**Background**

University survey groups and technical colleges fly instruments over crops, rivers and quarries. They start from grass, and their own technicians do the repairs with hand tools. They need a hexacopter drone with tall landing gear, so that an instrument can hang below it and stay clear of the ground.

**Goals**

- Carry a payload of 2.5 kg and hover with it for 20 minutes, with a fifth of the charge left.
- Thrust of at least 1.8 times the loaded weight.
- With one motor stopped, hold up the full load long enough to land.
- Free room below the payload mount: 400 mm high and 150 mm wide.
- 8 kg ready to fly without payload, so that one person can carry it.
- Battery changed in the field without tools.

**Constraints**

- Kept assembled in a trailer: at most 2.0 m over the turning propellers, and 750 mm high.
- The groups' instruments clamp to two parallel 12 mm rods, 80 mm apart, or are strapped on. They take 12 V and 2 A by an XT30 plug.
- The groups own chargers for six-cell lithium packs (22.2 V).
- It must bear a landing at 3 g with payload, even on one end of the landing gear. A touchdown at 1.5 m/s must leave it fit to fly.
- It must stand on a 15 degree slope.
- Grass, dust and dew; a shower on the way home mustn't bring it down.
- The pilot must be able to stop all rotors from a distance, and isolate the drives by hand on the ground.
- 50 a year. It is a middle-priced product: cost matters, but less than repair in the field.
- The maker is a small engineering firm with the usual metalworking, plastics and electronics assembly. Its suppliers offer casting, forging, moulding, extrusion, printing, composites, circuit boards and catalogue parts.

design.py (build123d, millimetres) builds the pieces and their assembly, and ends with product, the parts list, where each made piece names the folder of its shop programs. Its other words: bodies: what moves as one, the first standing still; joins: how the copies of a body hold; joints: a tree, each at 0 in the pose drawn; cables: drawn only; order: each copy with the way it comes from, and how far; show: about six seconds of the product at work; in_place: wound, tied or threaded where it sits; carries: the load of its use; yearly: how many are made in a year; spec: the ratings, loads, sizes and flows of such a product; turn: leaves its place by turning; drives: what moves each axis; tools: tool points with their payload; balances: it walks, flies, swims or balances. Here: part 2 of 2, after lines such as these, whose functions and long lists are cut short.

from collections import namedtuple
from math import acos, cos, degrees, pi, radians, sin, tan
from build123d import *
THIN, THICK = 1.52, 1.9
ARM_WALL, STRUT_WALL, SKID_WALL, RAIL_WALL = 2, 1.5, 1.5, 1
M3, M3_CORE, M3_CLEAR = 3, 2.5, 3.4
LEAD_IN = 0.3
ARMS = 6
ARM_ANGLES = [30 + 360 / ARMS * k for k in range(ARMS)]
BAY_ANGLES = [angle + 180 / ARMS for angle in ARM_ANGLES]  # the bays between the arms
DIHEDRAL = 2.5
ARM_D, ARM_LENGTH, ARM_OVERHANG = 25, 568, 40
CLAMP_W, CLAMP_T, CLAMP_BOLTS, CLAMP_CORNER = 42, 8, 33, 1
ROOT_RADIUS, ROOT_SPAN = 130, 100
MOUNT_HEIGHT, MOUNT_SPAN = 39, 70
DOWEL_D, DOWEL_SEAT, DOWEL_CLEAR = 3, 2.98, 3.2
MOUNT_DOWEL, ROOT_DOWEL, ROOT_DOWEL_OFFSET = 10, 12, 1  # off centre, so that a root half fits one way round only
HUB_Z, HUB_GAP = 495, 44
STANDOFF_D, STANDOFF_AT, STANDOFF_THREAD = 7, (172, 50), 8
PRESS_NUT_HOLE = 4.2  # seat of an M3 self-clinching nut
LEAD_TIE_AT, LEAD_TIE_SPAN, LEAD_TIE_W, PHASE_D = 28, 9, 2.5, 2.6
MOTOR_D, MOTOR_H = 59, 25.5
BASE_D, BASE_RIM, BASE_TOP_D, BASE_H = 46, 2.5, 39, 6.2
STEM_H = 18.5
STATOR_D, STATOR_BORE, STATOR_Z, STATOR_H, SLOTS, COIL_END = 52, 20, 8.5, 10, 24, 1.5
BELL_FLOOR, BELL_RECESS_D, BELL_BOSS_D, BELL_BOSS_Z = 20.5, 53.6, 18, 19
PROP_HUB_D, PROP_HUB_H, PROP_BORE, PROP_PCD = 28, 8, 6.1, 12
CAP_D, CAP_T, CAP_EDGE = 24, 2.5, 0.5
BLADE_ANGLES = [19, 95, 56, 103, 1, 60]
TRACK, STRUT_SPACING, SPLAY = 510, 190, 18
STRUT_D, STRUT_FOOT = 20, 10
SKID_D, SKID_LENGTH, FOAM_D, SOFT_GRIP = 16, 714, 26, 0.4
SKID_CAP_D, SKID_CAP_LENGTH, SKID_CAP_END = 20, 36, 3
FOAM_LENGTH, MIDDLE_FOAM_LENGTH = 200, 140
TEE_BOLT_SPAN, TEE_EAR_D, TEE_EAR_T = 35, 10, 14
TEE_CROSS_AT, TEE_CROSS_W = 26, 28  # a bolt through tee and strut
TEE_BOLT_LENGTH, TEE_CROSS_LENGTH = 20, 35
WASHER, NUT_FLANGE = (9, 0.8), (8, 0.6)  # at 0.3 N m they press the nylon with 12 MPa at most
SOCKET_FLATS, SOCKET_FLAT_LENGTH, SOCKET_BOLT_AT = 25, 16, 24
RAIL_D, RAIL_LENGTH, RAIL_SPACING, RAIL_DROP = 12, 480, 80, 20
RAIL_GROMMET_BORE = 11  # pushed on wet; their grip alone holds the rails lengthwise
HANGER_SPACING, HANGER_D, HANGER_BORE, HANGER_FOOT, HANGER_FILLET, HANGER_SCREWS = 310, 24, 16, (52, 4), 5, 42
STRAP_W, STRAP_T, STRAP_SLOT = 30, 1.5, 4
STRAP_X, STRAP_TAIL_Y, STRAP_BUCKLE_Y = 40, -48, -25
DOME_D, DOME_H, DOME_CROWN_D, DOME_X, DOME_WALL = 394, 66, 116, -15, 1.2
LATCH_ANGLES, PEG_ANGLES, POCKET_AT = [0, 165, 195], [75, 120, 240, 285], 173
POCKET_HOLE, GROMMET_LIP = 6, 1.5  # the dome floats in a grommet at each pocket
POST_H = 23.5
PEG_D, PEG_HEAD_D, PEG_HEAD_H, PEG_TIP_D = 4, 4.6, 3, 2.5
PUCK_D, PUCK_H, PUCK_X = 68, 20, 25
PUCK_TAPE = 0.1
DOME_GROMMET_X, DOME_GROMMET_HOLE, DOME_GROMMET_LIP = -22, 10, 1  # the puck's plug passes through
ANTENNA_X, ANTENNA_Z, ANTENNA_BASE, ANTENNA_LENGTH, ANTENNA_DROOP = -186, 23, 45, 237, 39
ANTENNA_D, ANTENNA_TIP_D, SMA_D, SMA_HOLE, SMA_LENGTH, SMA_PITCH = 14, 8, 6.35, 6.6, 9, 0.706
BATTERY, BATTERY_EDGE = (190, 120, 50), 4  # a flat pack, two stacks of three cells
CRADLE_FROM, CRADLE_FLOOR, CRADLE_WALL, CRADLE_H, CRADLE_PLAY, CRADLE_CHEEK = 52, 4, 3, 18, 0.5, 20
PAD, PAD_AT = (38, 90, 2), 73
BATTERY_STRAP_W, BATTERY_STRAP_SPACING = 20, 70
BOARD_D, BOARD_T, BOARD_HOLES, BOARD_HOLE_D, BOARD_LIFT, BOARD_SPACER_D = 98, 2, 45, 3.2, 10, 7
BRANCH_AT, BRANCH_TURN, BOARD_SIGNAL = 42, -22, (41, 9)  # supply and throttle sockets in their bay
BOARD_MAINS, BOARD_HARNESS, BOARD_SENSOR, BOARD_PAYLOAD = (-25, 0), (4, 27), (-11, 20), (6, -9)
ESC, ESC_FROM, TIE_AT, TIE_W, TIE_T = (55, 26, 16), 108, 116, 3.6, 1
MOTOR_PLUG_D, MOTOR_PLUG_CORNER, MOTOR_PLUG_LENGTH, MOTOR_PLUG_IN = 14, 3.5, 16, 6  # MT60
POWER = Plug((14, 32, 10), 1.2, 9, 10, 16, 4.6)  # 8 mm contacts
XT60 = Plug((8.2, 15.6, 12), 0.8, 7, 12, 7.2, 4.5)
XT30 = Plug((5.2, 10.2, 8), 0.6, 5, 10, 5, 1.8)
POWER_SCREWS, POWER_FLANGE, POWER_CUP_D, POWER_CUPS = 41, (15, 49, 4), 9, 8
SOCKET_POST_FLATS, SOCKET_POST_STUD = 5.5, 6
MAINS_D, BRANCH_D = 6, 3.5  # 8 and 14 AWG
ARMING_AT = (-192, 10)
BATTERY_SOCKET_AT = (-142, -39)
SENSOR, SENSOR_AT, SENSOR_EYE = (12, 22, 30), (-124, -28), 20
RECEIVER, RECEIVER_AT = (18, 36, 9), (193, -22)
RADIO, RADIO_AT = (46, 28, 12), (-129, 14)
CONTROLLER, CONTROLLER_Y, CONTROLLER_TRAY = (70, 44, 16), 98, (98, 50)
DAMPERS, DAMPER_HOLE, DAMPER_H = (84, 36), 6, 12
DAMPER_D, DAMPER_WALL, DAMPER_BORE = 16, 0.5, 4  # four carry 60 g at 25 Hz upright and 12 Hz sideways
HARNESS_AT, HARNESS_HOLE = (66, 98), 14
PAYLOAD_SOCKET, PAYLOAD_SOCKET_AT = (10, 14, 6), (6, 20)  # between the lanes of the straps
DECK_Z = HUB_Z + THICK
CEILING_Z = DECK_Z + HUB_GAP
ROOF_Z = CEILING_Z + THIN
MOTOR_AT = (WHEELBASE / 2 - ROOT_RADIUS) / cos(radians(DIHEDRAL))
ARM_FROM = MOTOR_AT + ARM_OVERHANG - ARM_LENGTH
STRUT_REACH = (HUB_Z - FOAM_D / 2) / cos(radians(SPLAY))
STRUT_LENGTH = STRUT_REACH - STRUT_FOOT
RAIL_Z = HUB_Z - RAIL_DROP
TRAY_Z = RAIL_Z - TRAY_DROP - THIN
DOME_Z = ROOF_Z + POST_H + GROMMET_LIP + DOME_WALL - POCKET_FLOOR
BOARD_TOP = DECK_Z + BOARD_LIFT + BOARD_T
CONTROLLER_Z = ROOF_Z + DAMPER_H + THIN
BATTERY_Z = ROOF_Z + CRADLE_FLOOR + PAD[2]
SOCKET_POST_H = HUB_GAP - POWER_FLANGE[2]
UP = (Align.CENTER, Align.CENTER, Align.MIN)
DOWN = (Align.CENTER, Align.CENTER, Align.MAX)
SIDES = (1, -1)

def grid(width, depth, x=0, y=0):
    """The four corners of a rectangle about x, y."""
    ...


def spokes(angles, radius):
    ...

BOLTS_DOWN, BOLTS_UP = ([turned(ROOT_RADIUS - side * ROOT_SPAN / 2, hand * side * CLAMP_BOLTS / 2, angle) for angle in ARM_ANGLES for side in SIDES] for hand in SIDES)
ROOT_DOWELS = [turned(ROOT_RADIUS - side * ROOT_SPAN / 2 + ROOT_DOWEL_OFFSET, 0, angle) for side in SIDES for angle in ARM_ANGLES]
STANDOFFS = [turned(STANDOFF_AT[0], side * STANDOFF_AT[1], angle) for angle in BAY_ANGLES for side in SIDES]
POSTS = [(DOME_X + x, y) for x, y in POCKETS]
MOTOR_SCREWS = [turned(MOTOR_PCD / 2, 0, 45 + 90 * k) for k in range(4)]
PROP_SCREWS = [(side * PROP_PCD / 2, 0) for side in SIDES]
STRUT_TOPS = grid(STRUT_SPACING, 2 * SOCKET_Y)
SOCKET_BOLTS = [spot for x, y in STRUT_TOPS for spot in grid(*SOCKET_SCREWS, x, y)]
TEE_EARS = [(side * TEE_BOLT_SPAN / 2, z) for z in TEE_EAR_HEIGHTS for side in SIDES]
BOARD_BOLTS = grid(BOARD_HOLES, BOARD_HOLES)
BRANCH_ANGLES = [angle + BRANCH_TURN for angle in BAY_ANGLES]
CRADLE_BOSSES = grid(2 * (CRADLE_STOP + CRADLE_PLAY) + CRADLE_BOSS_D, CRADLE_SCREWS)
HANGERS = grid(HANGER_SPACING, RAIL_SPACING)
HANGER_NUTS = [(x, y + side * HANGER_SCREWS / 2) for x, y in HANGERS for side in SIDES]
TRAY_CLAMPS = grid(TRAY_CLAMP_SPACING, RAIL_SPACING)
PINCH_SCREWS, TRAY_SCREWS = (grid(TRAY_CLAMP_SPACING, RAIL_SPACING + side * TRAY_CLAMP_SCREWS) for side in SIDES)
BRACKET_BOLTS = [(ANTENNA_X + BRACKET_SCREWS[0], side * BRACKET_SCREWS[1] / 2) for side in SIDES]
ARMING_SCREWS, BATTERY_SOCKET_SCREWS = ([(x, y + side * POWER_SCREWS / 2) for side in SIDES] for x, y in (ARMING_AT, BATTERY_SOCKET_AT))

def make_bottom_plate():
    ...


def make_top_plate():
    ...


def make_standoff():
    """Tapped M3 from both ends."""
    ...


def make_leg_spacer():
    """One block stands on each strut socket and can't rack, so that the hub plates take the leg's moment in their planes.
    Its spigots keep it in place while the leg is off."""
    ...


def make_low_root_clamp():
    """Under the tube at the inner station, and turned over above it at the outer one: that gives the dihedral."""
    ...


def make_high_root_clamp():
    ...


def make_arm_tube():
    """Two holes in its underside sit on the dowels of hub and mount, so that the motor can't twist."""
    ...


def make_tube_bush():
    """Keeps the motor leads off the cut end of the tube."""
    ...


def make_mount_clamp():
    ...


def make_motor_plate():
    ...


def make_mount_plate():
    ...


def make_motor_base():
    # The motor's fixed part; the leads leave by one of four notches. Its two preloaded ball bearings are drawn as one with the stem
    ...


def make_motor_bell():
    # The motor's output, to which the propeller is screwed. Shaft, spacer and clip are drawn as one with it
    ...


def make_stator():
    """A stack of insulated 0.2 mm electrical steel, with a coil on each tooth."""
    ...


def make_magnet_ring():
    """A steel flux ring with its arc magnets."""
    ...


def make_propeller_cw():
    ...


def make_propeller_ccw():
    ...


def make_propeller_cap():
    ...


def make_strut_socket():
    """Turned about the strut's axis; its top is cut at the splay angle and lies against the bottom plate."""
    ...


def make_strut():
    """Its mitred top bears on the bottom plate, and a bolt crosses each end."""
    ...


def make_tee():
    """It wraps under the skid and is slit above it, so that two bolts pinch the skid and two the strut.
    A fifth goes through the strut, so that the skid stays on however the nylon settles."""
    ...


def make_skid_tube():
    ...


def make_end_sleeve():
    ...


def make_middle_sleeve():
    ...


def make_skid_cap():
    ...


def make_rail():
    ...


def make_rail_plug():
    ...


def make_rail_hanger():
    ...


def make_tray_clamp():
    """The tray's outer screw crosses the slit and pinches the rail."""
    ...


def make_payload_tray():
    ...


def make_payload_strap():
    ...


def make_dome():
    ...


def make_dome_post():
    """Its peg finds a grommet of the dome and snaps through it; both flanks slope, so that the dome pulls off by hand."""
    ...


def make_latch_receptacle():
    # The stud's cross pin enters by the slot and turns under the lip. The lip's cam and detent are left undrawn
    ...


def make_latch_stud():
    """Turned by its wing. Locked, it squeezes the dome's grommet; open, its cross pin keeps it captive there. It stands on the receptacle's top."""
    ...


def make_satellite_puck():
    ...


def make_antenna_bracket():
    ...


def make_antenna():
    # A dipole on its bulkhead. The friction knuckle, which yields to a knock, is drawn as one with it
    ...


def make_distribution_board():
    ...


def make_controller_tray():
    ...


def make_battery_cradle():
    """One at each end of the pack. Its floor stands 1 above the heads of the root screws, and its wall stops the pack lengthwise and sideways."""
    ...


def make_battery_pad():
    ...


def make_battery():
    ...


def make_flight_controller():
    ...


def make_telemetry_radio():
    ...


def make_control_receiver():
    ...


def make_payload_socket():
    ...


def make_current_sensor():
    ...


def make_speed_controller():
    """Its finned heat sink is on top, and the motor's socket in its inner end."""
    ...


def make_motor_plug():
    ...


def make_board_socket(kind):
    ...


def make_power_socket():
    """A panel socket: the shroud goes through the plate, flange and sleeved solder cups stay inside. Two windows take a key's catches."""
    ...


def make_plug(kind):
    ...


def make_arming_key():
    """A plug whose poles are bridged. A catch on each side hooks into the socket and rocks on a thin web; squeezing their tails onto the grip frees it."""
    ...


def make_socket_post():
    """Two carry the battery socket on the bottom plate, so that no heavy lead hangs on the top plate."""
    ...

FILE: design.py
def band(width, height, breadth, thickness, corner):
    # A strap or tie drawn tight round a width and height, as a closed band without its head or overlap
    with BuildPart() as part:
        with BuildSketch(Plane.YZ) as section:
            with Locations((0, -thickness)):
                Rectangle(width + 2 * thickness, height + 2 * thickness, align=(Align.CENTER, Align.MIN))
            fillet(section.vertices().group_by(Axis.Y)[-1], corner + thickness)
            fillet(section.vertices().group_by(Axis.Y)[0], thickness)
        extrude(amount=breadth / 2, both=True)
        with BuildSketch(Plane.YZ) as room:
            Rectangle(width, height, align=(Align.CENTER, Align.MIN))
            fillet(room.vertices().group_by(Axis.Y)[-1], corner)
        extrude(amount=breadth / 2, both=True, mode=Mode.SUBTRACT)
    return part.part


def make_battery_strap():
    return band(BATTERY[1], BATTERY_Z + BATTERY[2] - CEILING_Z, BATTERY_STRAP_W, STRAP_T, BATTERY_EDGE)


def make_cable_tie():
    return band(ESC[1], THICK + ESC[2], TIE_W, TIE_T, 1.5)


def make_lead_tie():
    """It holds the three phases down on the motor plate, clear of the bell, and takes their pull."""
    return band(LEAD_TIE_SPAN, THICK + PHASE_D, LEAD_TIE_W, TIE_T, 1)


def grommet(bore, hole, wall, lip=GROMMET_LIP):
    """A rubber grommet for a hole in a wall that stands on z = 0."""
    with BuildPart() as part:
        with Locations((0, 0, wall / 2)):
            Cylinder(hole / 2, wall)
        with Locations((0, 0, -GROMMET_LIP), (0, 0, wall)):
            Cylinder(hole / 2 + lip, GROMMET_LIP, align=UP)
        Hole(bore / 2)
    return part.part


def make_damper():
    """A thin-walled silicone ball that is buttoned into a hole at each end."""
    neck, head, bore = DAMPER_HOLE / 2, DAMPER_HOLE / 2 + 1.2, DAMPER_BORE / 2
    with BuildPart() as damper:
        with BuildSketch(Plane.XZ):
            with BuildLine():
                ball = ThreePointArc((head, 0), (DAMPER_D / 2, DAMPER_H / 2), (head, DAMPER_H))
                Polyline((head, DAMPER_H), (neck, DAMPER_H), (neck, DAMPER_H + THIN), (head, DAMPER_H + THIN), (neck, DAMPER_H + THIN + 1.5),
                         (bore, DAMPER_H + THIN + 1.5), (bore, -THIN - 1.5), (neck, -THIN - 1.5), (head, -THIN), (neck, -THIN), (neck, 0), (head, 0))
            make_face()
            with Locations((DAMPER_D / 2 - ball.radius, DAMPER_H / 2)):
                Circle(ball.radius - DAMPER_WALL, mode=Mode.SUBTRACT)
        revolve(axis=Axis.Z)
    return damper.part


# ---------------------------------------------------------------- standard parts

def ring(bore, outside, height):
    with BuildPart() as part:
        Cylinder(outside / 2, height, align=UP)
        Hole(bore / 2)
    return part.part


def hexagon(bore, flats, height):
    with BuildPart() as part:
        with BuildSketch():
            RegularPolygon(flats / 2, 6, major_radius=False)
        extrude(amount=height)
        Hole(bore / 2)
    return part.part


def make_cap_screw(length):
    with BuildPart() as screw:
        Cylinder(2.75, 3, align=UP)
        Cylinder(M3 / 2, length, align=DOWN)
        with BuildSketch(Plane.XY.offset(3)):
            RegularPolygon(1.25, 6, major_radius=False)
        extrude(amount=-1.6, mode=Mode.SUBTRACT)
    return screw.part


def make_washer_screw(length):
    """A cap screw with a wide captive washer."""
    screw = make_cap_screw(length)
    with BuildPart() as part:
        with Locations((0, 0, WASHER[1])):
            add(screw)
        Cylinder(WASHER[0] / 2, WASHER[1], align=UP)
    return part.part


def make_tapping_screw():
    with BuildPart() as screw:
        with BuildSketch(Plane.XZ):
            Polygon((0, -9.5), (0.3, -9.5), (1.45, -7.2), (1.45, 0), (2.75, 0), (2.75, 1.4), (1.8, 2.4), (0, 2.4), align=None)
        revolve(axis=Axis.Z)
        with Locations((0, 0, 2.4)), PolarLocations(0, 2, angular_range=180):
            Box(3, 0.6, 1.4, align=DOWN, mode=Mode.SUBTRACT)
    return screw.part


def make_lock_nut():
    with BuildPart() as nut:
        with BuildSketch():
            RegularPolygon(2.75, 6, major_radius=False)
        extrude(amount=2.4)
        Cylinder(2.5, 4, align=UP)
        Hole(M3 / 2)
    return nut.part


def make_flange_nut():
    nut = make_lock_nut()
    with BuildPart() as part:
        with Locations((0, 0, NUT_FLANGE[1])):
            add(nut)
        Cylinder(NUT_FLANGE[0] / 2, NUT_FLANGE[1], align=UP)
        Hole(M3 / 2)
    return part.part


def make_press_nut():
    with BuildPart() as nut:
        Cylinder(3.15, 1.5, align=UP)
        Cylinder(PRESS_NUT_HOLE / 2, 0.9, align=DOWN)
        Hole(M3 / 2)
    return nut.part


def make_dowel(length):
    with BuildPart() as dowel:
        Cylinder(DOWEL_D / 2, length, align=UP)
        chamfer(dowel.edges().filter_by(GeomType.CIRCLE), LEAD_IN)
    return dowel.part


# ---------------------------------------------------------------- places

OVER = Rot(180, 0, 0)
ALONG_X = Rot(0, 90, 0)
ARM_PLACES = [Rot(0, 0, angle) * Pos(ROOT_RADIUS, 0, DECK_Z + HUB_GAP / 2) * Rot(0, -DIHEDRAL, 0) for angle in ARM_ANGLES]
MOUNTS = [arm * Pos(MOTOR_AT, 0, 0) for arm in ARM_PLACES]
MOTORS = [mount * Pos(0, 0, MOUNT_HEIGHT / 2 + THICK) for mount in MOUNTS]
ROTORS = [motor * Rot(0, 0, blade - angle) for motor, blade, angle in zip(MOTORS, BLADE_ANGLES, ARM_ANGLES)]
BAYS = [Rot(0, 0, angle) * Pos(0, 0, DECK_Z) for angle in BAY_ANGLES]
INNER_ROOTS, OUTER_ROOTS = ([Pos(0, 0, DECK_Z) * place for place in spokes(ARM_ANGLES, ROOT_RADIUS - side * ROOT_SPAN / 2)] for side in SIDES)
ABOVE = Pos(0, 0, HUB_GAP) * Rot(0, 180, 0)
SKIDS = [Pos(0, side * TRACK / 2, FOAM_D / 2) for side in SIDES]
FEET = [skid * Pos(end * STRUT_SPACING / 2, 0, 0) * Rot(0, 0, 90 - 90 * side) * Rot(SPLAY, 0, 0) for skid, side in zip(SKIDS, SIDES) for end in SIDES]
HIPS = [foot * Pos(0, 0, STRUT_REACH) for foot in FEET]
TEE_BOLTS = [foot * Pos(x, 0, z) * Rot(-90, 0, 0) for foot in FEET for x, z in TEE_EARS]
CROSS_BOLTS = [hip * Pos(0, 0, -SOCKET_BOLT_AT) * ALONG_X for hip in HIPS]
TEE_CROSS_BOLTS = [foot * Pos(0, 0, TEE_CROSS_AT) * Rot(-90, 0, 0) for foot in FEET]
LATCHES, PEGS = ([Pos(DOME_X, 0, ROOF_Z) * place for place in spokes(angles, POCKET_AT)] for angles in (LATCH_ANGLES, PEG_ANGLES))
CRADLES = [Pos(0, 0, ROOF_Z) * Rot(0, 0, angle) for angle in (0, 180)]
BRANCHES = [Pos(0, 0, BOARD_TOP) * place for place in spokes(BRANCH_ANGLES, BRANCH_AT)]
MAINS, FEED = Pos(*BOARD_MAINS, BOARD_TOP), Pos(*BOARD_PAYLOAD, BOARD_TOP - BOARD_T) * OVER
POWER_SOCKETS = [Pos(*ARMING_AT, DECK_Z) * OVER, Pos(*BATTERY_SOCKET_AT, CEILING_Z)]


def at(spots, z, turn=Location()):
    return [Pos(x, y, z) * turn for x, y in spots]


def each(places, piece, spots=(Location(),)):
    """A copy of the piece at every spot of every place."""
    return [place * spot * piece for place in places for spot in spots]


if __name__ == "__main__":
    screw = {length: make_cap_screw(length) for length in (8, 16, 20, 25, 30, 35, 50, 55)}
    lock_nut, flange_nut, skid_cap = make_lock_nut(), make_flange_nut(), make_skid_cap()
    power_socket, power_plug = make_power_socket(), make_plug(POWER)
    low_clamp, high_clamp, mount_clamp = make_low_root_clamp(), make_high_root_clamp(), make_mount_clamp()
    mount_stations = [(-side * MOUNT_SPAN / 2, 0) for side in SIDES]
    mount_bolts = grid(MOUNT_SPAN, CLAMP_BOLTS)
    sleeve_from = SKID_LENGTH / 2 + SKID_CAP_END - SKID_CAP_LENGTH
    assembly = Compound(children=[
        Pos(0, 0, HUB_Z) * make_bottom_plate(),  # Bottom plate-1
        Pos(0, 0, CEILING_Z) * make_top_plate(),  # Top plate-1
        *each(at(STANDOFFS, DECK_Z), make_standoff()),  # Standoff
        *each(at(STANDOFFS, HUB_Z, OVER) + at(STANDOFFS, ROOF_Z), screw[8]),  # Standoff screw
        *each(INNER_ROOTS + [root * ABOVE for root in OUTER_ROOTS], low_clamp),  # Low root clamp
        *each(OUTER_ROOTS + [root * ABOVE for root in INNER_ROOTS], high_clamp),  # High root clamp
        *each(at(ROOT_DOWELS, HUB_Z), make_dowel(ROOT_DOWEL)),  # Root dowel
        *each(at(BOLTS_UP, HUB_Z, OVER) + at(BOLTS_DOWN, ROOF_Z), screw[35]),  # Root bolt
        *each(at(BOLTS_DOWN, HUB_Z, OVER) + at(BOLTS_UP, ROOF_Z), screw[8]),  # Root screw
        *each(ARM_PLACES, make_arm_tube(), [Pos(ARM_FROM, 0, 0)]),  # Arm tube
        *each(ARM_PLACES, make_tube_bush(), [Pos(ARM_FROM, 0, 0) * Rot(0, -90, 0), Pos(ARM_FROM + ARM_LENGTH, 0, 0) * ALONG_X]),  # Tube bush
        *each(MOUNTS, make_mount_plate(), [Pos(0, 0, -MOUNT_HEIGHT / 2 - THIN)]),  # Mount plate
        *each(MOUNTS, mount_clamp, at(mount_stations, -MOUNT_HEIGHT / 2) + at(mount_stations, MOUNT_HEIGHT / 2, OVER)),  # Mount clamp
        *each(MOUNTS, make_dowel(MOUNT_DOWEL), at(mount_stations[:1], -MOUNT_HEIGHT / 2)),  # Mount dowel
        *each(MOTORS, make_motor_plate(), [Pos(0, 0, -THICK)]),  # Motor plate
        *each(MOTORS, screw[50], at(mount_bolts, 0)),  # Mount bolt
        *each(MOUNTS, lock_nut, at(mount_bolts, -MOUNT_HEIGHT / 2 - THIN, OVER)),  # Mount nut
        *each(MOTORS, make_motor_base()),  # Motor base
        *each(MOTORS, screw[8], at(MOTOR_SCREWS, -THICK, OVER)),  # Motor screw
        *each(MOTORS, make_lead_tie(), [Pos(LEAD_TIE_AT, 0, -THICK)]),  # Lead tie
        *each(MOTORS, make_stator()),  # Stator
        *each(ROTORS, make_motor_bell()),  # Motor bell
        *each(ROTORS, make_magnet_ring()),  # Magnet ring
        *each(ROTORS[0::2], make_propeller_cw(), [Pos(0, 0, MOTOR_H)]),  # Propeller CW
        *each(ROTORS[1::2], make_propeller_ccw(), [Pos(0, 0, MOTOR_H)]),  # Propeller CCW
        *each(ROTORS, make_propeller_cap(), [Pos(0, 0, MOTOR_H + PROP_HUB_H)]),  # Propeller cap
        *each(ROTORS, screw[16], at(PROP_SCREWS, MOTOR_H + PROP_HUB_H + CAP_T)),  # Propeller screw
        *each(HIPS, make_strut_socket()),  # Strut socket
        *each(at(STRUT_TOPS, DECK_Z), make_leg_spacer()),  # Leg spacer
        *each(at(SOCKET_BOLTS, ROOF_Z), screw[55]),  # Socket bolt
        *each(HIPS, make_strut()),  # Strut
        *each(CROSS_BOLTS, screw[30], [Pos(0, 0, SOCKET_FLATS / 2)]),  # Cross bolt
        *each(CROSS_BOLTS, lock_nut, [Pos(0, 0, -SOCKET_FLATS / 2) * OVER]),  # Cross nut
        *each(FEET, make_tee()),  # Tee
        *each(TEE_BOLTS, make_washer_screw(TEE_BOLT_LENGTH), [Pos(0, 0, TEE_EAR_T / 2)]),  # Tee bolt
        *each(TEE_BOLTS, flange_nut, [Pos(0, 0, -TEE_EAR_T / 2) * OVER]),  # Tee nut
        *each(TEE_CROSS_BOLTS, make_washer_screw(TEE_CROSS_LENGTH), [Pos(0, 0, TEE_CROSS_W / 2)]),  # Tee cross bolt
        *each(TEE_CROSS_BOLTS, flange_nut, [Pos(0, 0, -TEE_CROSS_W / 2) * OVER]),  # Tee cross nut
        *each(SKIDS, make_skid_tube(), [Pos(-SKID_LENGTH / 2, 0, 0)]),  # Skid tube
        *each(SKIDS, make_middle_sleeve(), [Pos(-MIDDLE_FOAM_LENGTH / 2, 0, 0)]),  # Middle sleeve
        *each(SKIDS, make_end_sleeve(), [Pos(sleeve_from - FOAM_LENGTH, 0, 0), Pos(-sleeve_from, 0, 0)]),  # End sleeve
        *each(SKIDS, skid_cap, [Pos(-SKID_LENGTH / 2, 0, 0) * Rot(0, -90, 0)]),  # Front skid cap
        *each(SKIDS, skid_cap, [Pos(SKID_LENGTH / 2, 0, 0) * ALONG_X]),  # Rear skid cap
        *each([Pos(-RAIL_LENGTH / 2, side * RAIL_SPACING / 2, RAIL_Z) for side in SIDES], make_rail()),  # Rail
        *each([Pos(x, y, RAIL_Z) * Rot(0, 90 if x > 0 else -90, 0) for x, y in grid(RAIL_LENGTH, RAIL_SPACING)], make_rail_plug()),  # Rail plug
        *each(at(HANGERS, RAIL_Z), make_rail_hanger()),  # Rail hanger
        *each(at(HANGERS, RAIL_Z, ALONG_X), grommet(RAIL_GROMMET_BORE, HANGER_BORE, CLAMP_T), [Pos(0, 0, -CLAMP_T / 2)]),  # Rail grommet
        *each(at(HANGER_NUTS, DECK_Z), make_press_nut()),  # Press nut
        *each(at(HANGER_NUTS, HUB_Z - HANGER_FOOT[1], OVER), screw[8]),  # Hanger screw
        *each(at(TRAY_CLAMPS[:2], RAIL_Z) + at(TRAY_CLAMPS[2:], RAIL_Z, Rot(0, 0, 180)), make_tray_clamp()),  # Tray clamp
        Pos(0, 0, TRAY_Z) * make_payload_tray(),  # Payload tray-1
        *each(at(PINCH_SCREWS, TRAY_Z, OVER), screw[25]),  # Pinch screw
        *each(at(TRAY_SCREWS, TRAY_Z, OVER), screw[8]),  # Tray screw
        Pos(STRAP_X, 0, TRAY_Z + THIN) * make_payload_strap(),  # Payload strap-1
        Pos(*PAYLOAD_SOCKET_AT, TRAY_Z + THIN) * make_payload_socket(),  # Payload socket-1
        Pos(DOME_X, 0, DOME_Z) * make_dome(),  # Dome-1
        *each(PEGS, make_dome_post()),  # Dome post
        *each(LATCHES, make_latch_receptacle()),  # Latch receptacle
        *each(LATCHES, make_latch_stud(), [Pos(0, 0, POST_H)]),  # Latch stud
        *each(LATCHES + PEGS, grommet(PEG_D, POCKET_HOLE, DOME_WALL), [Pos(0, 0, POST_H + GROMMET_LIP)]),  # Pocket grommet
        *each(at(POSTS, CEILING_Z, OVER), screw[8]),  # Dome screw
        Pos(PUCK_X, 0, DOME_Z + DOME_H + PUCK_TAPE) * make_satellite_puck(),  # Satellite puck-1
        Pos(DOME_GROMMET_X, 0, DOME_Z + DOME_H - DOME_WALL) * grommet(4, DOME_GROMMET_HOLE, DOME_WALL, DOME_GROMMET_LIP),  # Dome grommet-1
        Pos(ANTENNA_X, 0, ROOF_Z) * make_antenna_bracket(),  # Antenna bracket-1
        *each(at(BRACKET_BOLTS, ROOF_Z + THIN), screw[8]),  # Bracket bolt
        *each(at(BRACKET_BOLTS, CEILING_Z, OVER), lock_nut),  # Bracket nut
        Pos(ANTENNA_X, 0, ROOF_Z + ANTENNA_Z) * make_antenna(),  # Antenna-1
        Pos(ANTENNA_X + THIN, 0, ROOF_Z + ANTENNA_Z) * ALONG_X * hexagon(SMA_D, 8, 2.5),  # Antenna nut-1
        Pos(0, 0, DECK_Z + BOARD_LIFT) * make_distribution_board(),  # Distribution board-1
        *each(at(BOARD_BOLTS, DECK_Z), ring(BOARD_HOLE_D, BOARD_SPACER_D, BOARD_LIFT)),  # Board spacer
        *each(at(BOARD_BOLTS, BOARD_TOP), screw[20]),  # Board bolt
        *each(at(BOARD_BOLTS, HUB_Z, OVER), lock_nut),  # Board nut
        *each(BRANCHES, make_board_socket(XT60)),  # Branch socket
        *each(BRANCHES, make_plug(XT60), [Pos(0, 0, XT60.shroud[2])]),  # Branch plug
        MAINS * make_board_socket(POWER),  # Mains socket-1
        MAINS * Pos(0, 0, POWER.shroud[2]) * power_plug,  # Mains plug-1
        FEED * make_board_socket(XT30),  # Feed socket-1
        FEED * Pos(0, 0, XT30.shroud[2]) * make_plug(XT30),  # Feed plug-1
        *each(BAYS, make_speed_controller(), [Pos(ESC_FROM, 0, 0)]),  # Speed controller
        *each(BAYS, make_motor_plug(), [Pos(ESC_FROM + MOTOR_PLUG_IN, 0, ESC[2] / 2)]),  # Motor plug
        *each(BAYS, make_cable_tie(), [Pos(TIE_AT, 0, -THICK)]),  # Cable tie
        POWER_SOCKETS[0] * power_socket,  # Arming socket-1
        POWER_SOCKETS[1] * power_socket,  # Battery socket-1
        *each(at(BATTERY_SOCKET_SCREWS, DECK_Z), make_socket_post()),  # Socket post
        *each(at(ARMING_SCREWS + BATTERY_SOCKET_SCREWS, HUB_Z, OVER), screw[8]),  # Power socket screw
        POWER_SOCKETS[0] * Pos(0, 0, POWER.shroud[2]) * make_arming_key(),  # Arming key-1
        POWER_SOCKETS[1] * Pos(0, 0, POWER.shroud[2]) * power_plug,  # Battery plug-1
        Pos(*SENSOR_AT, DECK_Z) * make_current_sensor(),  # Current sensor-1
        Pos(*RECEIVER_AT, DECK_Z) * make_control_receiver(),  # Control receiver-1
        Pos(*RADIO_AT, ROOF_Z) * make_telemetry_radio(),  # Telemetry radio-1
        Pos(*HARNESS_AT, CEILING_Z) * grommet(11, HARNESS_HOLE, THIN),  # Harness grommet-1
        *each(at(grid(*DAMPERS, 0, CONTROLLER_Y), ROOF_Z), make_damper()),  # Damper
        Pos(0, CONTROLLER_Y, ROOF_Z + DAMPER_H) * make_controller_tray(),  # Controller tray-1
        Pos(0, CONTROLLER_Y, CONTROLLER_Z) * make_flight_controller(),  # Flight controller-1
        *each(CRADLES, make_battery_cradle()),  # Battery cradle
        *each(at(CRADLE_BOSSES, CEILING_Z, OVER), make_tapping_screw()),  # Cradle screw
        *each(CRADLES, make_battery_pad(), [Pos(PAD_AT, 0, CRADLE_FLOOR)]),  # Battery pad
        Pos(0, 0, BATTERY_Z) * make_battery(),  # Battery-1
        *each([Pos(side * BATTERY_STRAP_SPACING / 2, 0, CEILING_Z) for side in SIDES], make_battery_strap()),  # Battery strap
    ])


# ---------------------------------------------------------------- the product

def point(place, x=0, y=0, z=0):
    return list((place * Pos(x, y, z)).position)


def way(place, x=0, y=0, z=1):
    return list((place * Pos(x, y, z)).position - place.position)


def names(piece, count, start=0):
    return [f"{piece}-{start + n + 1}" for n in range(count)]


def put(copies, direction=None, travel=0):
    copies = [copies] if isinstance(copies, str) else copies
    return {"put": copies, "from": direction, "travel": travel} if direction else {"put": copies}


def lead(d, finish, corners, radius=0):
    """A cable on the frame along straight runs, rounded at each corner to the radius, or to 3.5 times its diameter if that is more, and tighter where the runs are short."""
    corners = [Vector(corner) for corner in corners]
    runs = [b - a for a, b in zip(corners, corners[1:])]
    cuts = [0, *(max(radius, 3.5 * d) * tan(radians(a.get_angle(b)) / 2) for a, b in zip(runs, runs[1:])), 0]
    room = [min(1, run.length / (a + b)) for run, a, b in zip(runs, cuts, cuts[1:])]
    through = [(corners[0], runs[0])]
    for n in range(1, len(runs)):
        cut = cuts[n] * min(room[n - 1], room[n])
        through += [(corners[n] - runs[n - 1].normalized() * cut, runs[n - 1]), (corners[n] + runs[n].normalized() * cut, runs[n])]
    through.append((corners[-1], runs[-1]))
    kept = [through[0]] + [b for a, b in zip(through, through[1:]) if (b[0] - a[0]).length > 0.5]
    return {"d": d, "finish": finish, "through": [["frame", list(spot), list(run.normalized())] for spot, run in kept]}


def rotor_leads(k):
    """Three phases from the stator round the arm's end and through the tube; supply and throttle from the board."""
    motor, mount, arm, bay, branch = MOTORS[k], MOUNTS[k], ARM_PLACES[k], BAYS[k], BRANCHES[k]
    level, end, board = ESC[2] / 2, ESC_FROM + ESC[0], BOARD_TOP - DECK_Z
    plug, loop = ESC_FROM + MOTOR_PLUG_IN - MOTOR_PLUG_LENGTH, ARM_OVERHANG + 8
    outlet = XT60.shroud[2] + XT60.grip - 5
    high = board + outlet
    phases = [lead(PHASE_D, "black rubber", [point(motor, 17, y, STATOR_Z - COIL_END), point(motor, 23, y, PHASE_D / 2), point(motor, 31, y, PHASE_D / 2), point(motor, loop, y, 4),
                                             point(mount, loop, y, 1), point(arm, ARM_FROM - 12 + y, y, 1), point(bay, 60 + y, -y, level), point(bay, plug, -y, level)]) for y in (-3, 0, 3)]
    supply = [lead(BRANCH_D, finish, [point(bay, end, y - 10, level), point(bay, end + 12, y - 10, level), point(bay, end + 12, y - 10, high), point(bay, 72, y - 10, high),
                                      point(branch, 14, y, outlet), point(branch, XT60.shroud[0] / 2, y, outlet)]) for finish, y in (("red rubber", -2.3), ("black rubber", 2.3))]
    throttle = lead(1.8, "white plastic", [point(bay, end, 0, level), point(bay, end + 18, 0, level), point(bay, end + 18, -42, level), point(bay, end + 18, -42, 38),
                                           point(bay, end + 18, -12, 38), point(bay, 100, 12, 38), point(bay, 66, 12, 38), point(bay, *BOARD_SIGNAL, 38),
                                           point(bay, *BOARD_SIGNAL, board)], 15)
    return phases + supply + [throttle]


def mains_leads():
    """Laced side by side, so that their fields cancel at the compass: plus with minus, and the lead to the arming key with the one back from it.
    What is left there is 2 uT sideways in hover, which the flight controller takes off by the measured current."""
    (bx, by), (ax, ay), (sx, sy), pole, pair = BATTERY_SOCKET_AT, ARMING_AT, SENSOR_AT, POWER.pitch / 2, MAINS_D / 2
    high, low, eye = CEILING_Z - POWER_CUPS, DECK_Z + POWER_CUPS, DECK_Z + SENSOR_EYE
    plug, bend = CEILING_Z + POWER.shroud[2] + POWER.grip, 3.5 * MAINS_D
    outlet, level = BOARD_MAINS[0] - POWER.shroud[0] / 2, BOARD_TOP + POWER.shroud[2] + POWER.grip / 2
    return [
        *(lead(MAINS_D, finish, [(-BATTERY[0] / 2, by + side * pair, plug + bend), (bx + 27, by + side * pair, plug + bend), (bx, by + side * pole, plug + bend), (bx, by + side * pole, plug)])
          for finish, side in (("red rubber", 1), ("black rubber", -1))),
        lead(MAINS_D, "red rubber", [(bx, by + pole, high), (bx, by + pole, high - 34), (ax, ay - pole, low + 34), (ax, ay - pole, low)]),
        lead(MAINS_D, "red rubber", [(ax, ay + pole, low), (ax, ay + pole, low + 31), (-170, -22, eye + 10), (bx - 8, by + 1, eye), (sx - 10, sy - 2, eye), (sx + 12, sy, eye),
                                     (-82, pair, level), (outlet, pair, level)]),
        lead(MAINS_D, "black rubber", [(bx, by - pole, high), (bx, by - pole, high - 20), (sx + 10, sy - 14, eye - 3), (-100, -26, eye + 2), (-80, -pair, level), (outlet, -pair, level)])]


def hub_leads():
    (sx, sy), (rx, ry), (px, py) = SENSOR_AT, RECEIVER_AT, PAYLOAD_SOCKET_AT
    controller, crown, above = CONTROLLER_Z + CONTROLLER[2] - 3, DOME_Z + DOME_H, CEILING_Z - 9
    return [
        lead(2, "grey plastic", [(sx, sy + 3, DECK_Z + SENSOR[2]), (sx, sy + 3, above + 2), (-84, 0, above), (-36, 0, above), (*BOARD_SENSOR, above), (*BOARD_SENSOR, BOARD_TOP)]),
        lead(4, "grey plastic", [(*BOARD_HARNESS, BOARD_TOP), (*BOARD_HARNESS, CEILING_Z - 8), (40, 66, CEILING_Z - 8), (*HARNESS_AT, CEILING_Z - 8), (*HARNESS_AT, controller + 20),
                                 (23, CONTROLLER_Y, controller + 20), (23, CONTROLLER_Y, controller)]),
        lead(3, "red rubber", [point(FEED, z=XT30.shroud[2] + XT30.grip), (*BOARD_PAYLOAD, TRAY_Z + 5), (px, py - PAYLOAD_SOCKET[1] / 2, TRAY_Z + 5)]),
        # The puck's lead lies in a loop on the battery, so that the dome can be laid aside with it plugged in.
        lead(3, "black rubber", [(PUCK_X - PUCK_D / 2 + 1, 0, crown + 11), (DOME_GROMMET_X, 0, crown + 11), (DOME_GROMMET_X, 0, crown - 16), (DOME_GROMMET_X, -45, crown - 16),
                                 (45, -45, crown - 16), (45, 30, crown - 16), (DOME_GROMMET_X, CONTROLLER_Y - 12, crown - 16), (DOME_GROMMET_X, CONTROLLER_Y - 12, controller)]),
        lead(2.5, "grey plastic", [(RADIO_AT[0] + 10, RADIO_AT[1] + 6, ROOF_Z + RADIO[2] - 3), (RADIO_AT[0] + 10, RADIO_AT[1] + 6, controller), (-100, 76, controller + 12), (-22, CONTROLLER_Y, controller + 12),
                                   (-22, CONTROLLER_Y, controller)]),
        lead(2.5, "black rubber", [(RADIO_AT[0] - RADIO[0] / 2, RADIO_AT[1] - 6, ROOF_Z + 8), (-158, RADIO_AT[1] - 6, ROOF_Z + 8), (-169, 0, ROOF_Z + ANTENNA_Z), (ANTENNA_X + SMA_LENGTH, 0, ROOF_Z + ANTENNA_Z)]),
        lead(2.5, "grey plastic", [(rx, ry + 10, DECK_Z + RECEIVER[2] - 3), (rx, ry + 10, CEILING_Z - 10), (128, 14, CEILING_Z - 10), (128, 14, ROOF_Z + 14), (90, 76, controller + 4), (8, CONTROLLER_Y - 12, controller + 16),
                                   (8, CONTROLLER_Y - 12, controller)]),
        lead(1.4, "black plastic", [(rx, ry - RECEIVER[1] / 2, DECK_Z + 5), (rx, ry - 28, DECK_Z + 5), (211, -58, DECK_Z + 5), (222, -72, HUB_Z - 26)], 10),
    ]


UPWARD, DOWNWARD, AFT, FORWARD = [0, 0, 1], [0, 0, -1], [1, 0, 0], [-1, 0, 0]
MOTOR_PARTS = ("Motor base", "Stator", "Magnet ring", "Motor bell")

def arm_steps(k):
    n, up, down = k + 1, way(MOTORS[k]), way(MOTORS[k], z=-1)
    return [
        {"group": f"motor {n}", "steps": [
            put([f"{piece}-{n}" for piece in MOTOR_PARTS]), put(f"Motor plate-{n}", down, 10), put(names("Motor screw", 4, 4 * k), down, 12),
            {"put": [f"Lead tie-{n}"], "in_place": "tied"}]},
        {"group": f"arm {n}", "steps": [
            put(f"Mount plate-{n}"), put(names("Mount clamp", 2, 4 * k), up, 10), put(f"Mount dowel-{n}", up, 25), put(f"Arm tube-{n}", up, 25),
            put(names("Mount clamp", 2, 4 * k + 2), up, 25), put(f"@motor {n}", up, 20), put(names("Mount bolt", 4, 4 * k), up, 80),
            put(names("Mount nut", 4, 4 * k), down, 12),
            put(f"Tube bush-{2 * n - 1}", way(MOUNTS[k], -1, 0, 0), 10), put(f"Tube bush-{2 * n}", way(MOUNTS[k], 1, 0, 0), 10)]}]


def root_steps(k):
    """Each arm is clamped down as soon as it lies on its dowel."""
    n = k + 1
    return [put(f"@arm {n}", UPWARD, 45), put([f"Low root clamp-{ARMS + n}", f"High root clamp-{ARMS + n}"], UPWARD, 30),
            put(names("Root bolt", 2, 2 * k), DOWNWARD, 40), put(f"Motor plug-{n}", way(BAYS[k], -1, 0, 0), 10)]


def leg_steps(k):
    n, foot = k + 1, FEET[2 * k]
    return {"group": f"leg {n}", "steps": [
        put(f"Skid tube-{n}"), put(f"Middle sleeve-{n}", AFT, 440), put(f"Tee-{2 * n - 1}", AFT, 300), put(f"Tee-{2 * n}", FORWARD, 300),
        put(f"End sleeve-{2 * n - 1}", AFT, 250), put(f"End sleeve-{2 * n}", FORWARD, 250),
        put(f"Rear skid cap-{n}", AFT, 40), put(f"Front skid cap-{n}", FORWARD, 40),
        put(names("Strut", 2, 2 * k), way(foot), 45), put(names("Tee cross bolt", 2, 2 * k) + names("Tee bolt", 8, 8 * k), way(foot, 0, 1, 0), 40),
        put(names("Tee cross nut", 2, 2 * k) + names("Tee nut", 8, 8 * k), way(foot, 0, -1, 0), 12),
        put(names("Strut socket", 2, 2 * k), way(foot), 45),
        put(names("Cross bolt", 2, 2 * k), way(foot, 1, 0, 0), 40), put(names("Cross nut", 2, 2 * k), way(foot, -1, 0, 0), 12)]}


def rail_steps(k):
    n = k + 1
    return [
        *({"group": f"hanger {h}", "steps": [put(f"Rail hanger-{h}"), put(f"Rail grommet-{h}", AFT, 14)]} for h in (2 * n - 1, 2 * n)),
        {"group": f"rail {n}", "steps": [
            put(f"Rail-{n}"), put(f"Tray clamp-{2 * n - 1}", AFT, 180), put(f"Tray clamp-{2 * n}", FORWARD, 180),
            put(f"@hanger {2 * n - 1}", AFT, 100), put(f"@hanger {2 * n}", FORWARD, 100),
            put(f"Rail plug-{2 * n - 1}", AFT, 15), put(f"Rail plug-{2 * n}", FORWARD, 15)]}]


def arm_joins(k):
    """The tube itself is held by the bolts, which draw the clamp halves onto it, and by its two dowels."""
    n = k + 1
    return [
        *([f"Arm tube-{n}", bush, "glue"] for bush in names("Tube bush", 2, 2 * k)),
        [f"Root dowel-{n}", f"Low root clamp-{n}", "press"], [f"Root dowel-{ARMS + n}", f"High root clamp-{n}", "press"],
        [f"Mount dowel-{n}", f"Mount clamp-{4 * k + 1}", "press"],
        [f"Lead tie-{n}", f"Motor plate-{n}", "tie"], [f"Cable tie-{n}", f"Speed controller-{n}", "tie"],
        [f"Branch socket-{n}", "Distribution board-1", "solder"],
        [f"Speed controller-{n}", "Bottom plate-1", "glue"],  # double-sided tape
        [f"Motor plug-{n}", f"Speed controller-{n}", "press"], [f"Branch plug-{n}", f"Branch socket-{n}", "press"]]  # sprung contacts hold them, and they pull out by hand


def propeller_of(k):
    return f"Propeller {'CCW' if k % 2 else 'CW'}-{k // 2 + 1}"


def made(folder, material="aluminium 6061-T6", finish="#26272a anodised", **more):
    return {"folder": folder, "material": material, "finish": finish, **more}


def bought(name, grams, material, finish, **more):
    return {"bought": name, "grams": grams, "material": material, "finish": finish, **more}


def thread(start, end, d=M3, pitch=0.5, male=False):
    return {"male": male, "d": d, "pitch": pitch, "from": start, "to": end}


def carbon_tube(d, wall, length, work="cut"):
    grams = pi * (d - wall) * wall * length * CARBON_DENSITY
    return bought(f"roll-wrapped carbon tube {d} x {d - 2 * wall:g}, {length:.0f} long, supplied {work}", round(grams), "carbon fibre", "#26272a paint")


def washer_screw(length):
    return bought(f"socket cap screw M3x{length} with captive washer {WASHER[0]} x {WASHER[1]}", round(0.8 + length / 18, 1), "steel", "blackened steel",
                  threads=[thread([0, 0, 0], [0, 0, WASHER[1] - length], male=True)])


# Bolts have lock nuts, except the root and socket bolts. These and the screws that end in tapped metal take medium thread locker; none of them touches the dome or is undone between flights
SCREW_LENGTHS = {"Standoff screw": 8, "Root bolt": 35, "Root screw": 8, "Mount bolt": 50, "Motor screw": 8, "Propeller screw": 16, "Socket bolt": 55, "Cross bolt": 30,
                 "Hanger screw": 8, "Pinch screw": 25, "Tray screw": 8, "Dome screw": 8, "Bracket bolt": 8, "Board bolt": 20, "Power socket screw": 8}
BLACK, YELLOW, RUBBER = "#1c1c1e plastic", "#e0a020 plastic", "black rubber"
CARBON_DENSITY = 1.55e-3
MOTOR = "brushless outrunner motor 5210, complete and balanced, 175 g, 24 slots, 28 magnets N45SH, 240 rpm/V, 22.2 V, 20 A, 35 A peak"
POWER_RATING = "two 8 mm contacts, 100 A, 200 A peak"
POWER_NUTS = [thread([0, side * POWER_SCREWS / 2, 0], [0, side * POWER_SCREWS / 2, -POWER_FLANGE[2]]) for side in SIDES]  # brass, moulded into the flange
FOOT_THREAD = thread([0, 0, 0], [0, 0, STANDOFF_THREAD])
ROTOR_NAMES = [f"rotor {k + 1}" for k in range(ARMS)]

product = {
    "name": "Hexacopter, 1200 mm, on tall skid gear",
    "yearly": 50,
    "pieces": {
        "Bottom plate": made("bottom_plate"), "Top plate": made("top_plate"), "Standoff": made("standoff"),
        "Low root clamp": made("low_root_clamp"), "High root clamp": made("high_root_clamp"),
        "Tube bush": made("tube_bush", "PA6", BLACK),
        "Mount clamp": made("mount_clamp"), "Mount plate": made("mount_plate"), "Motor plate": made("motor_plate"),
        "Propeller cap": made("propeller_cap"),
        "Strut socket": made("strut_socket"), "Leg spacer": made("leg_spacer"), "Tee": made("tee", "PA12", BLACK),
        "Middle sleeve": made("middle_sleeve", "foam", RUBBER), "End sleeve": made("end_sleeve", "foam", RUBBER),
        "Front skid cap": made("skid_cap", "rubber EPDM", "#b8302c plastic"), "Rear skid cap": made("skid_cap", "rubber EPDM", RUBBER),  # the front ones are of red rubber
        "Rail hanger": made("rail_hanger"), "Tray clamp": made("tray_clamp"), "Payload tray": made("payload_tray"),
        "Dome": made("dome", "ASA", "#eceef5 plastic"), "Dome post": made("dome_post", finish="#c8cacd anodised"), "Antenna bracket": made("antenna_bracket", "aluminium 5052-H32"),
        "Controller tray": made("controller_tray"), "Battery cradle": made("battery_cradle", "PA12", BLACK), "Battery pad": made("battery_pad", "foam", RUBBER),
        "Distribution board": made("distribution_board", "FR4", "green plastic"),
        "Arm tube": carbon_tube(ARM_D, ARM_WALL, ARM_LENGTH, "cut and drilled"), "Strut": carbon_tube(STRUT_D, STRUT_WALL, STRUT_LENGTH, "cut and drilled"),
        "Skid tube": carbon_tube(SKID_D, SKID_WALL, SKID_LENGTH), "Rail": carbon_tube(RAIL_D, RAIL_WALL, RAIL_LENGTH),
        "Motor base": bought(MOTOR, 22, "aluminium", "#55575a anodised", threads=[thread([x, y, 0], [x, y, BASE_H]) for x, y in MOTOR_SCREWS]),
        "Stator": bought(MOTOR, 92, "copper", "copper"),
        "Magnet ring": bought(MOTOR, 40, "steel", "blackened steel"),
        "Motor bell": bought(MOTOR, 21, "aluminium", "#55575a anodised", threads=[thread([x, y, MOTOR_H], [x, y, BELL_BOSS_Z]) for x, y in PROP_SCREWS]),
        "Propeller CW": bought("carbon propeller 22 x 7.2, clockwise", 37, "carbon fibre", "#c9c9cb paint"),
        "Propeller CCW": bought("carbon propeller 22 x 7.2, counter-clockwise", 37, "carbon fibre", "#c9c9cb paint"),
        "Speed controller": bought("brushless speed controller 6S 60 A, current limit set to 30 A, with MT60 socket", 55, "aluminium", "#4a4c55 paint"),
        "Motor plug": bought("MT60 three-pole plug 30 A, 60 A peak", 6, "PA6", BLACK),
        "Branch socket": bought("XT60 board socket 30 A, 60 A peak", 4, "PA6", BLACK),
        "Branch plug": bought("XT60 right-angle plug 30 A, 60 A peak", 4, "PA6", BLACK),
        "Mains socket": bought(f"board socket, {POWER_RATING}", 14, "PA6", BLACK),
        "Mains plug": bought(f"right-angle plug, {POWER_RATING}", 18, "PA6", BLACK),
        "Feed socket": bought("XT30 board socket 15 A", 1, "PA6", YELLOW), "Feed plug": bought("XT30 plug 15 A", 1, "PA6", YELLOW),
        "Battery": bought("lithium-polymer battery 6S 22.2 V 22 Ah 25C, with cell monitor, protection and thermistor", 2550, "plastic", "#20284a plastic"),
        "Battery plug": bought(f"plug, {POWER_RATING}", 18, "PA6", BLACK),
        "Arming key": bought(f"latching anti-spark loop key, the main switch, {POWER_RATING}", 20, "PA6", YELLOW),
        "Arming socket": bought(f"panel socket, {POWER_RATING}", 20, "PA6", YELLOW, threads=POWER_NUTS),
        "Battery socket": bought(f"panel socket, {POWER_RATING}", 20, "PA6", BLACK, threads=POWER_NUTS),
        "Socket post": bought(f"hexagon standoff M3 x {SOCKET_POST_H}, male and female", 2.6, "aluminium", "#26272a anodised",
                              threads=[FOOT_THREAD, thread([0, 0, SOCKET_POST_H], [0, 0, SOCKET_POST_H + SOCKET_POST_STUD], male=True)]),
        "Current sensor": bought("Hall current sensor 200 A, 5 V", 14, "plastic", "#24408a plastic"),
        "Flight controller": bought("flight controller 5 V 2.5 W, with gyros, accelerometers and barometer", 40, "plastic", "#35363a plastic"),
        "Satellite puck": bought("satellite receiver and compass 5 V 0.5 W", 48, "plastic", "#3c3d42 plastic"),
        "Telemetry radio": bought("telemetry radio 868 MHz, 5 V 2 W", 22, "aluminium", "#35363a paint"),
        "Control receiver": bought("radio control receiver 2.4 GHz, 5 V 0.5 W", 10, "plastic", BLACK),
        "Payload socket": bought("XT30 socket 15 A", 2, "PA6", YELLOW),
        "Antenna": bought("dipole antenna 868 MHz with knuckle and SMA bulkhead", 38, "plastic", BLACK, threads=[thread([0, 0, 0], [SMA_LENGTH, 0, 0], SMA_D, SMA_PITCH, True)]),
        "Antenna nut": bought("SMA nut 1/4-36", 0.5, "brass", "brass", threads=[thread([0, 0, 0], [0, 0, 2.5], SMA_D, SMA_PITCH)]),
        "Board spacer": bought("nylon spacer 3.2 x 7 x 10", 0.3, "PA6", BLACK),
        "Damper": bought("hollow ball damper 16 x 12, 30 Shore A, 0.37 N/mm", 0.5, "silicone", "#2f5fb0 plastic"),
        "Latch stud": bought("captive quarter-turn wing stud 4 mm", 2.5, "steel", "blackened steel"),
        "Latch receptacle": bought("quarter-turn barrel receptacle 4 mm with detent, M3 foot", 3, "aluminium", "#26272a anodised", threads=[FOOT_THREAD]),
        "Pocket grommet": bought("silicone grommet 4 x 6 x 1.2", 0.2, "silicone", "#d4d6dc plastic"),
        "Rail grommet": bought(f"rubber grommet {RAIL_GROMMET_BORE} x {HANGER_BORE} x {CLAMP_T}, 60 Shore A", 1.5, "rubber EPDM", RUBBER),
        "Rail plug": bought("rubber end plug for tube 12 x 1", 1, "rubber EPDM", RUBBER),
        "Harness grommet": bought("split rubber grommet 11 x 14 x 1.5", 0.6, "rubber EPDM", RUBBER),
        "Dome grommet": bought("split rubber grommet 4 x 10 x 1.2", 0.5, "rubber EPDM", RUBBER),
        "Battery strap": bought("hook-and-loop strap 20 x 450", 8, "fabric", BLACK, flexible=True),
        "Payload strap": bought("hook-and-loop strap 30 x 400 with buckle", 14, "fabric", "#111113 plastic", flexible=True),
        "Cable tie": bought("cable tie 3.6 x 140", 0.6, "PA6", BLACK, flexible=True),
        "Lead tie": bought("cable tie 2.5 x 100", 0.2, "PA6", BLACK, flexible=True),
        "Root dowel": {"bought": f"ISO2338 3x{ROOT_DOWEL}"}, "Mount dowel": {"bought": f"ISO2338 3x{MOUNT_DOWEL}"}, "Press nut": {"bought": "CLINCH M3"},
        "Cradle screw": {"bought": "TAPPING 2.9x9.5"}, "Tee bolt": washer_screw(TEE_BOLT_LENGTH), "Tee cross bolt": washer_screw(TEE_CROSS_LENGTH),
        **{name: bought("flanged lock nut M3", 0.7, "steel", "blackened steel", threads=[thread([0, 0, 0], [0, 0, 3])]) for name in ("Tee nut", "Tee cross nut")},
        **{name: {"bought": f"ISO4762 M3x{length}", "finish": "blackened steel"} for name, length in SCREW_LENGTHS.items()},
        **{f"{name} nut": {"bought": "ISO10511 M3", "finish": "blackened steel"} for name in ("Mount", "Cross", "Bracket", "Board")},
    },
    "bodies": {"frame": ["Bottom plate-1"],
               **{rotor: [f"{piece}-{k + 1}" for piece in ("Motor bell", "Magnet ring", "Propeller cap")]
                  + [propeller_of(k), *names("Propeller screw", 2, 2 * k)] for k, rotor in enumerate(ROTOR_NAMES)}},
    "joins": [
        *(join for k in range(ARMS) for join in arm_joins(k)),
        *(join for n in range(1, 5) for join in (
            [f"Strut-{n}", f"Strut socket-{n}", "glue"], [f"Strut-{n}", f"Tee-{n}", "clamp"], [f"Skid tube-{(n + 1) // 2}", f"Tee-{n}", "clamp"],
            [f"End sleeve-{n}", f"Skid tube-{(n + 1) // 2}", "press"], [f"Rail-{(n + 1) // 2}", f"Tray clamp-{n}", "clamp"],
            [f"Rail-{(n + 1) // 2}", f"Rail grommet-{n}", "press"], [f"Rail grommet-{n}", f"Rail hanger-{n}", "snap"],
            [f"Rail plug-{n}", f"Rail-{(n + 1) // 2}", "press"],
            [f"Damper-{n}", "Top plate-1", "snap"], [f"Damper-{n}", "Controller tray-1", "snap"])),
        *([f"{piece}-{n}", f"Skid tube-{n}", "press"] for n in (1, 2) for piece in ("Middle sleeve", "Front skid cap", "Rear skid cap")),
        *([nut, "Bottom plate-1", "press"] for nut in names("Press nut", 8)),  # clinched: the plate flows into their knurl
        *([strap, "Battery-1", "tie"] for strap in names("Battery strap", 2)),
        ["Payload strap-1", "Payload tray-1", "rests"],  # threaded through two slots, and buckled round a payload
        *([f"{name} plug-1", f"{name} socket-1", "press"] for name in ("Battery", "Mains", "Feed")),  # sprung contacts hold them, and they pull out by hand
        *([f"{name} socket-1", "Distribution board-1", "solder"] for name in ("Mains", "Feed")),
        ["Arming key-1", "Arming socket-1", "snap"],
        *([eye, "Dome-1", "snap"] for eye in names("Pocket grommet", len(POSTS))),
        *([eye, post, "snap"] for eye, post in zip(names("Pocket grommet", len(PEGS), len(LATCHES)), names("Dome post", len(PEGS)))),
        *([stud, barrel, "snap"] for stud, barrel in zip(names("Latch stud", len(LATCHES)), names("Latch receptacle", len(LATCHES)))),  # the cross pin drops into its detent
        ["Harness grommet-1", "Top plate-1", "snap"], ["Dome grommet-1", "Dome-1", "snap"],
        # The rest lie on double-sided tape
        ["Satellite puck-1", "Dome-1", "glue"], ["Flight controller-1", "Controller tray-1", "glue"], ["Telemetry radio-1", "Top plate-1", "glue"],
        *([f"Battery pad-{n}", f"Battery cradle-{n}", "glue"] for n in (1, 2)), ["Control receiver-1", "Bottom plate-1", "glue"], ["Current sensor-1", "Bottom plate-1", "glue"],
        ["Payload socket-1", "Payload tray-1", "glue"]],
    "joints": [{"name": rotor, "type": "hinge", "on": "frame", "moves": rotor, "at": point(motor, z=STEM_H / 2), "axis": way(motor)} for rotor, motor in zip(ROTOR_NAMES, MOTORS)],
    # 240 rpm/V is 0.04 N m an ampere. At 11.6 kg with payload a rotor hovers on 0.53 N m and 13 A at 2750 rpm, and on 20 A with one motor out.
    # Open throttle on 22.2 V, with 0.13 ohm a drive and 0.012 in the pack, gives 3970 rpm, 28 A and 39 N, or 2.1 times the weight.
    # On a full pack the controller's limit holds it to 30 A: 1.19 N m, 4100 rpm and 42 N.
    "drives": [{"joint": rotor, "by": [f"Stator-{k + 1}", f"Magnet ring-{k + 1}"], "rated": 0.79, "peak": 1.19, "speed": 24600, "brake": False} for k, rotor in enumerate(ROTOR_NAMES)],
    "tools": [{"on": "Payload tray-1", "at": [0, 0, TRAY_Z], "payload_kg": 2.5}],
    "carries": [{"on": ["Payload tray-1"], "newtons": 25}],
    "balances": True,
    # 22.2 V: battery, 52 A in hover, 168 A at open throttle and 180 A at the controllers' limit; its own protection cuts a short.
    #   8 AWG by the battery plug, the arming key and the current sensor's eye to the mains plug on the board: one loom, soldered on the bench.
    #   The stop is the kill switch on the pilot's radio, which cuts all six drives from a distance; they stay off until they are armed from there.
    #   The arming key isolates them, and is plugged and pulled with the rotors at rest.
    # Motors 1 to 6: each has a 60 A speed controller, fed from an XT60 socket of the board by 14 AWG (30 A peak), with a throttle lead; three 16 AWG
    #   phases (30 A peak) run from its plug through the arm. They have no brake or encoder: the controllers read the induced voltage.
    # 5 V, 2 A: fused converter on the board. The harness takes it to the flight controller, with six throttles, pack volts and amperes.
    #   The flight controller feeds satellite puck, telemetry radio and control receiver by a lead each; the board feeds the current sensor.
    # 12 V, 2 A: fused converter on the board, by the feed plug and a twin lead to the payload socket.
    "cables": [cable for k in range(ARMS) for cable in rotor_leads(k)] + mains_leads() + hub_leads(),
    "order": [
        *(step for k in range(ARMS) for step in arm_steps(k)), leg_steps(0), leg_steps(1), *rail_steps(0), *rail_steps(1),
        {"group": "payload", "steps": [
            put("Payload tray-1"), {"put": ["Payload strap-1"], "in_place": "threaded"}, put("Payload socket-1", UPWARD, 10),
            put("@rail 1", UPWARD, 30), put("@rail 2", UPWARD, 30), put(names("Tray screw", 4) + names("Pinch screw", 4), DOWNWARD, 30)]},
        {"group": "roof", "steps": [
            put("Top plate-1"), put(names("Latch receptacle", 3) + names("Dome post", 4) + names("Battery cradle", 2), UPWARD, 10),
            put(names("Dome screw", 7) + names("Cradle screw", 4), DOWNWARD, 12),
            put("Antenna bracket-1", UPWARD, 10), put(names("Bracket bolt", 2), UPWARD, 35), put(names("Bracket nut", 2), DOWNWARD, 10),
            put("Antenna-1", FORWARD, 30), put("Antenna nut-1", AFT, 12),
            put(["Telemetry radio-1", "Harness grommet-1", *names("Battery pad", 2), *names("Damper", 4)], UPWARD, 15)]},
        {"group": "cover", "steps": [put("Dome-1"), put(["Dome grommet-1", "Satellite puck-1", *names("Pocket grommet", 7)], UPWARD, 15)]},
        {"group": "board", "steps": [put("Distribution board-1"), put(["Mains socket-1", *names("Branch socket", ARMS)], UPWARD, 10), put("Feed socket-1", DOWNWARD, 10)]},
        {"group": "inlet", "steps": [put("Battery socket-1"), put(names("Socket post", 2), DOWNWARD, 10)]},
        *({"group": f"seat {n + 1}", "steps": [put(half), put(f"Root dowel-{n + 1}", DOWNWARD, 15)]}
          for n, half in enumerate(names("Low root clamp", ARMS) + names("High root clamp", ARMS))),
        put("Bottom plate-1"), put(names("Press nut", 8), UPWARD, 5),
        *(step for k in range(ARMS) for step in (put(f"@seat {k + 1}", UPWARD, 10), put(f"@seat {ARMS + k + 1}", UPWARD, 10), put(names("Root screw", 2, 2 * k), DOWNWARD, 12))),
        put(names("Board spacer", 4), UPWARD, 10), put("@board", UPWARD, 20),
        put(names("Board bolt", 4), UPWARD, 25), put(names("Board nut", 4), DOWNWARD, 12),
        put([*names("Speed controller", ARMS), "Control receiver-1"], UPWARD, 20), {"put": names("Cable tie", ARMS), "in_place": "tied"},
        put(names("Standoff", 12), UPWARD, 10), put(names("Standoff screw", 12), DOWNWARD, 12),
        *(step for k in range(ARMS) for step in root_steps(k)),
        put(["Arming socket-1", "Current sensor-1"], UPWARD, 15), put("@inlet", UPWARD, 45), put(names("Power socket screw", 4), DOWNWARD, 15),
        put(["Mains plug-1", *names("Branch plug", ARMS)], UPWARD, 15), put("Feed plug-1", DOWNWARD, 15),
        put(names("Leg spacer", 4), UPWARD, 10),
        put("@roof", UPWARD, 30), put(names("Standoff screw", 12, 12) + names("Root screw", 12, 12) + names("Root bolt", 12, 12), UPWARD, 40),
        *(step for k in range(2) for step in (put(f"@leg {k + 1}", DOWNWARD, 20), put(names("Socket bolt", 8, 8 * k), UPWARD, 60))),
        put("@payload", DOWNWARD, 30), put(names("Hanger screw", 8), DOWNWARD, 12),
        put("Controller tray-1", UPWARD, 10), put("Flight controller-1", UPWARD, 10),
        put("Battery-1", UPWARD, 40), {"put": names("Battery strap", 2), "in_place": "tied"}, put("Battery plug-1", UPWARD, 15),
        # For a change of battery the three studs are turned by hand, and the dome is pulled off its pegs.
        put("@cover", UPWARD, 60),
        *({**put(stud, UPWARD, 20), "turn": {"at": point(latch), "axis": UPWARD, "angle": 90}} for stud, latch in zip(names("Latch stud", 3), LATCHES)),
        *(step for k in range(ARMS) for step in (
            put(propeller_of(k), way(MOTORS[k]), 15), put(f"Propeller cap-{k + 1}", way(MOTORS[k]), 10), put(names("Propeller screw", 2, 2 * k), way(MOTORS[k]), 20))),
        put("Arming key-1", DOWNWARD, 15)],
    "show": [
        {"move": {rotor: -360 for rotor in ROTOR_NAMES[0::2]}, "seconds": 1},
        {"move": {rotor: 360 for rotor in ROTOR_NAMES[1::2]}, "seconds": 1},
        {"move": {rotor: 3240 if k % 2 else -3240 for k, rotor in enumerate(ROTOR_NAMES)}, "seconds": 4, "steady": True}],
    "spec": {"grams": 8000,
             "volts": 22.2, "watts": 1150, "run_hours": 0.33,  # in hover with payload, down to a fifth of the charge
             # Full thrust on each motor, and skids, payload and battery in a landing at 3 g
             "loads": [*({"on": f"Motor base-{k + 1}", "newtons": 42, "way": way(motor)} for k, motor in enumerate(MOTORS)),
                       *({"on": skid, "newtons": 170, "way": UPWARD} for skid in names("Skid tube", 2)),
                       {"on": "Battery-1", "newtons": 75, "way": FORWARD},
                       *({"on": copy, "newtons": 75, "way": DOWNWARD} for copy in ("Payload tray-1", "Battery-1"))]},
}
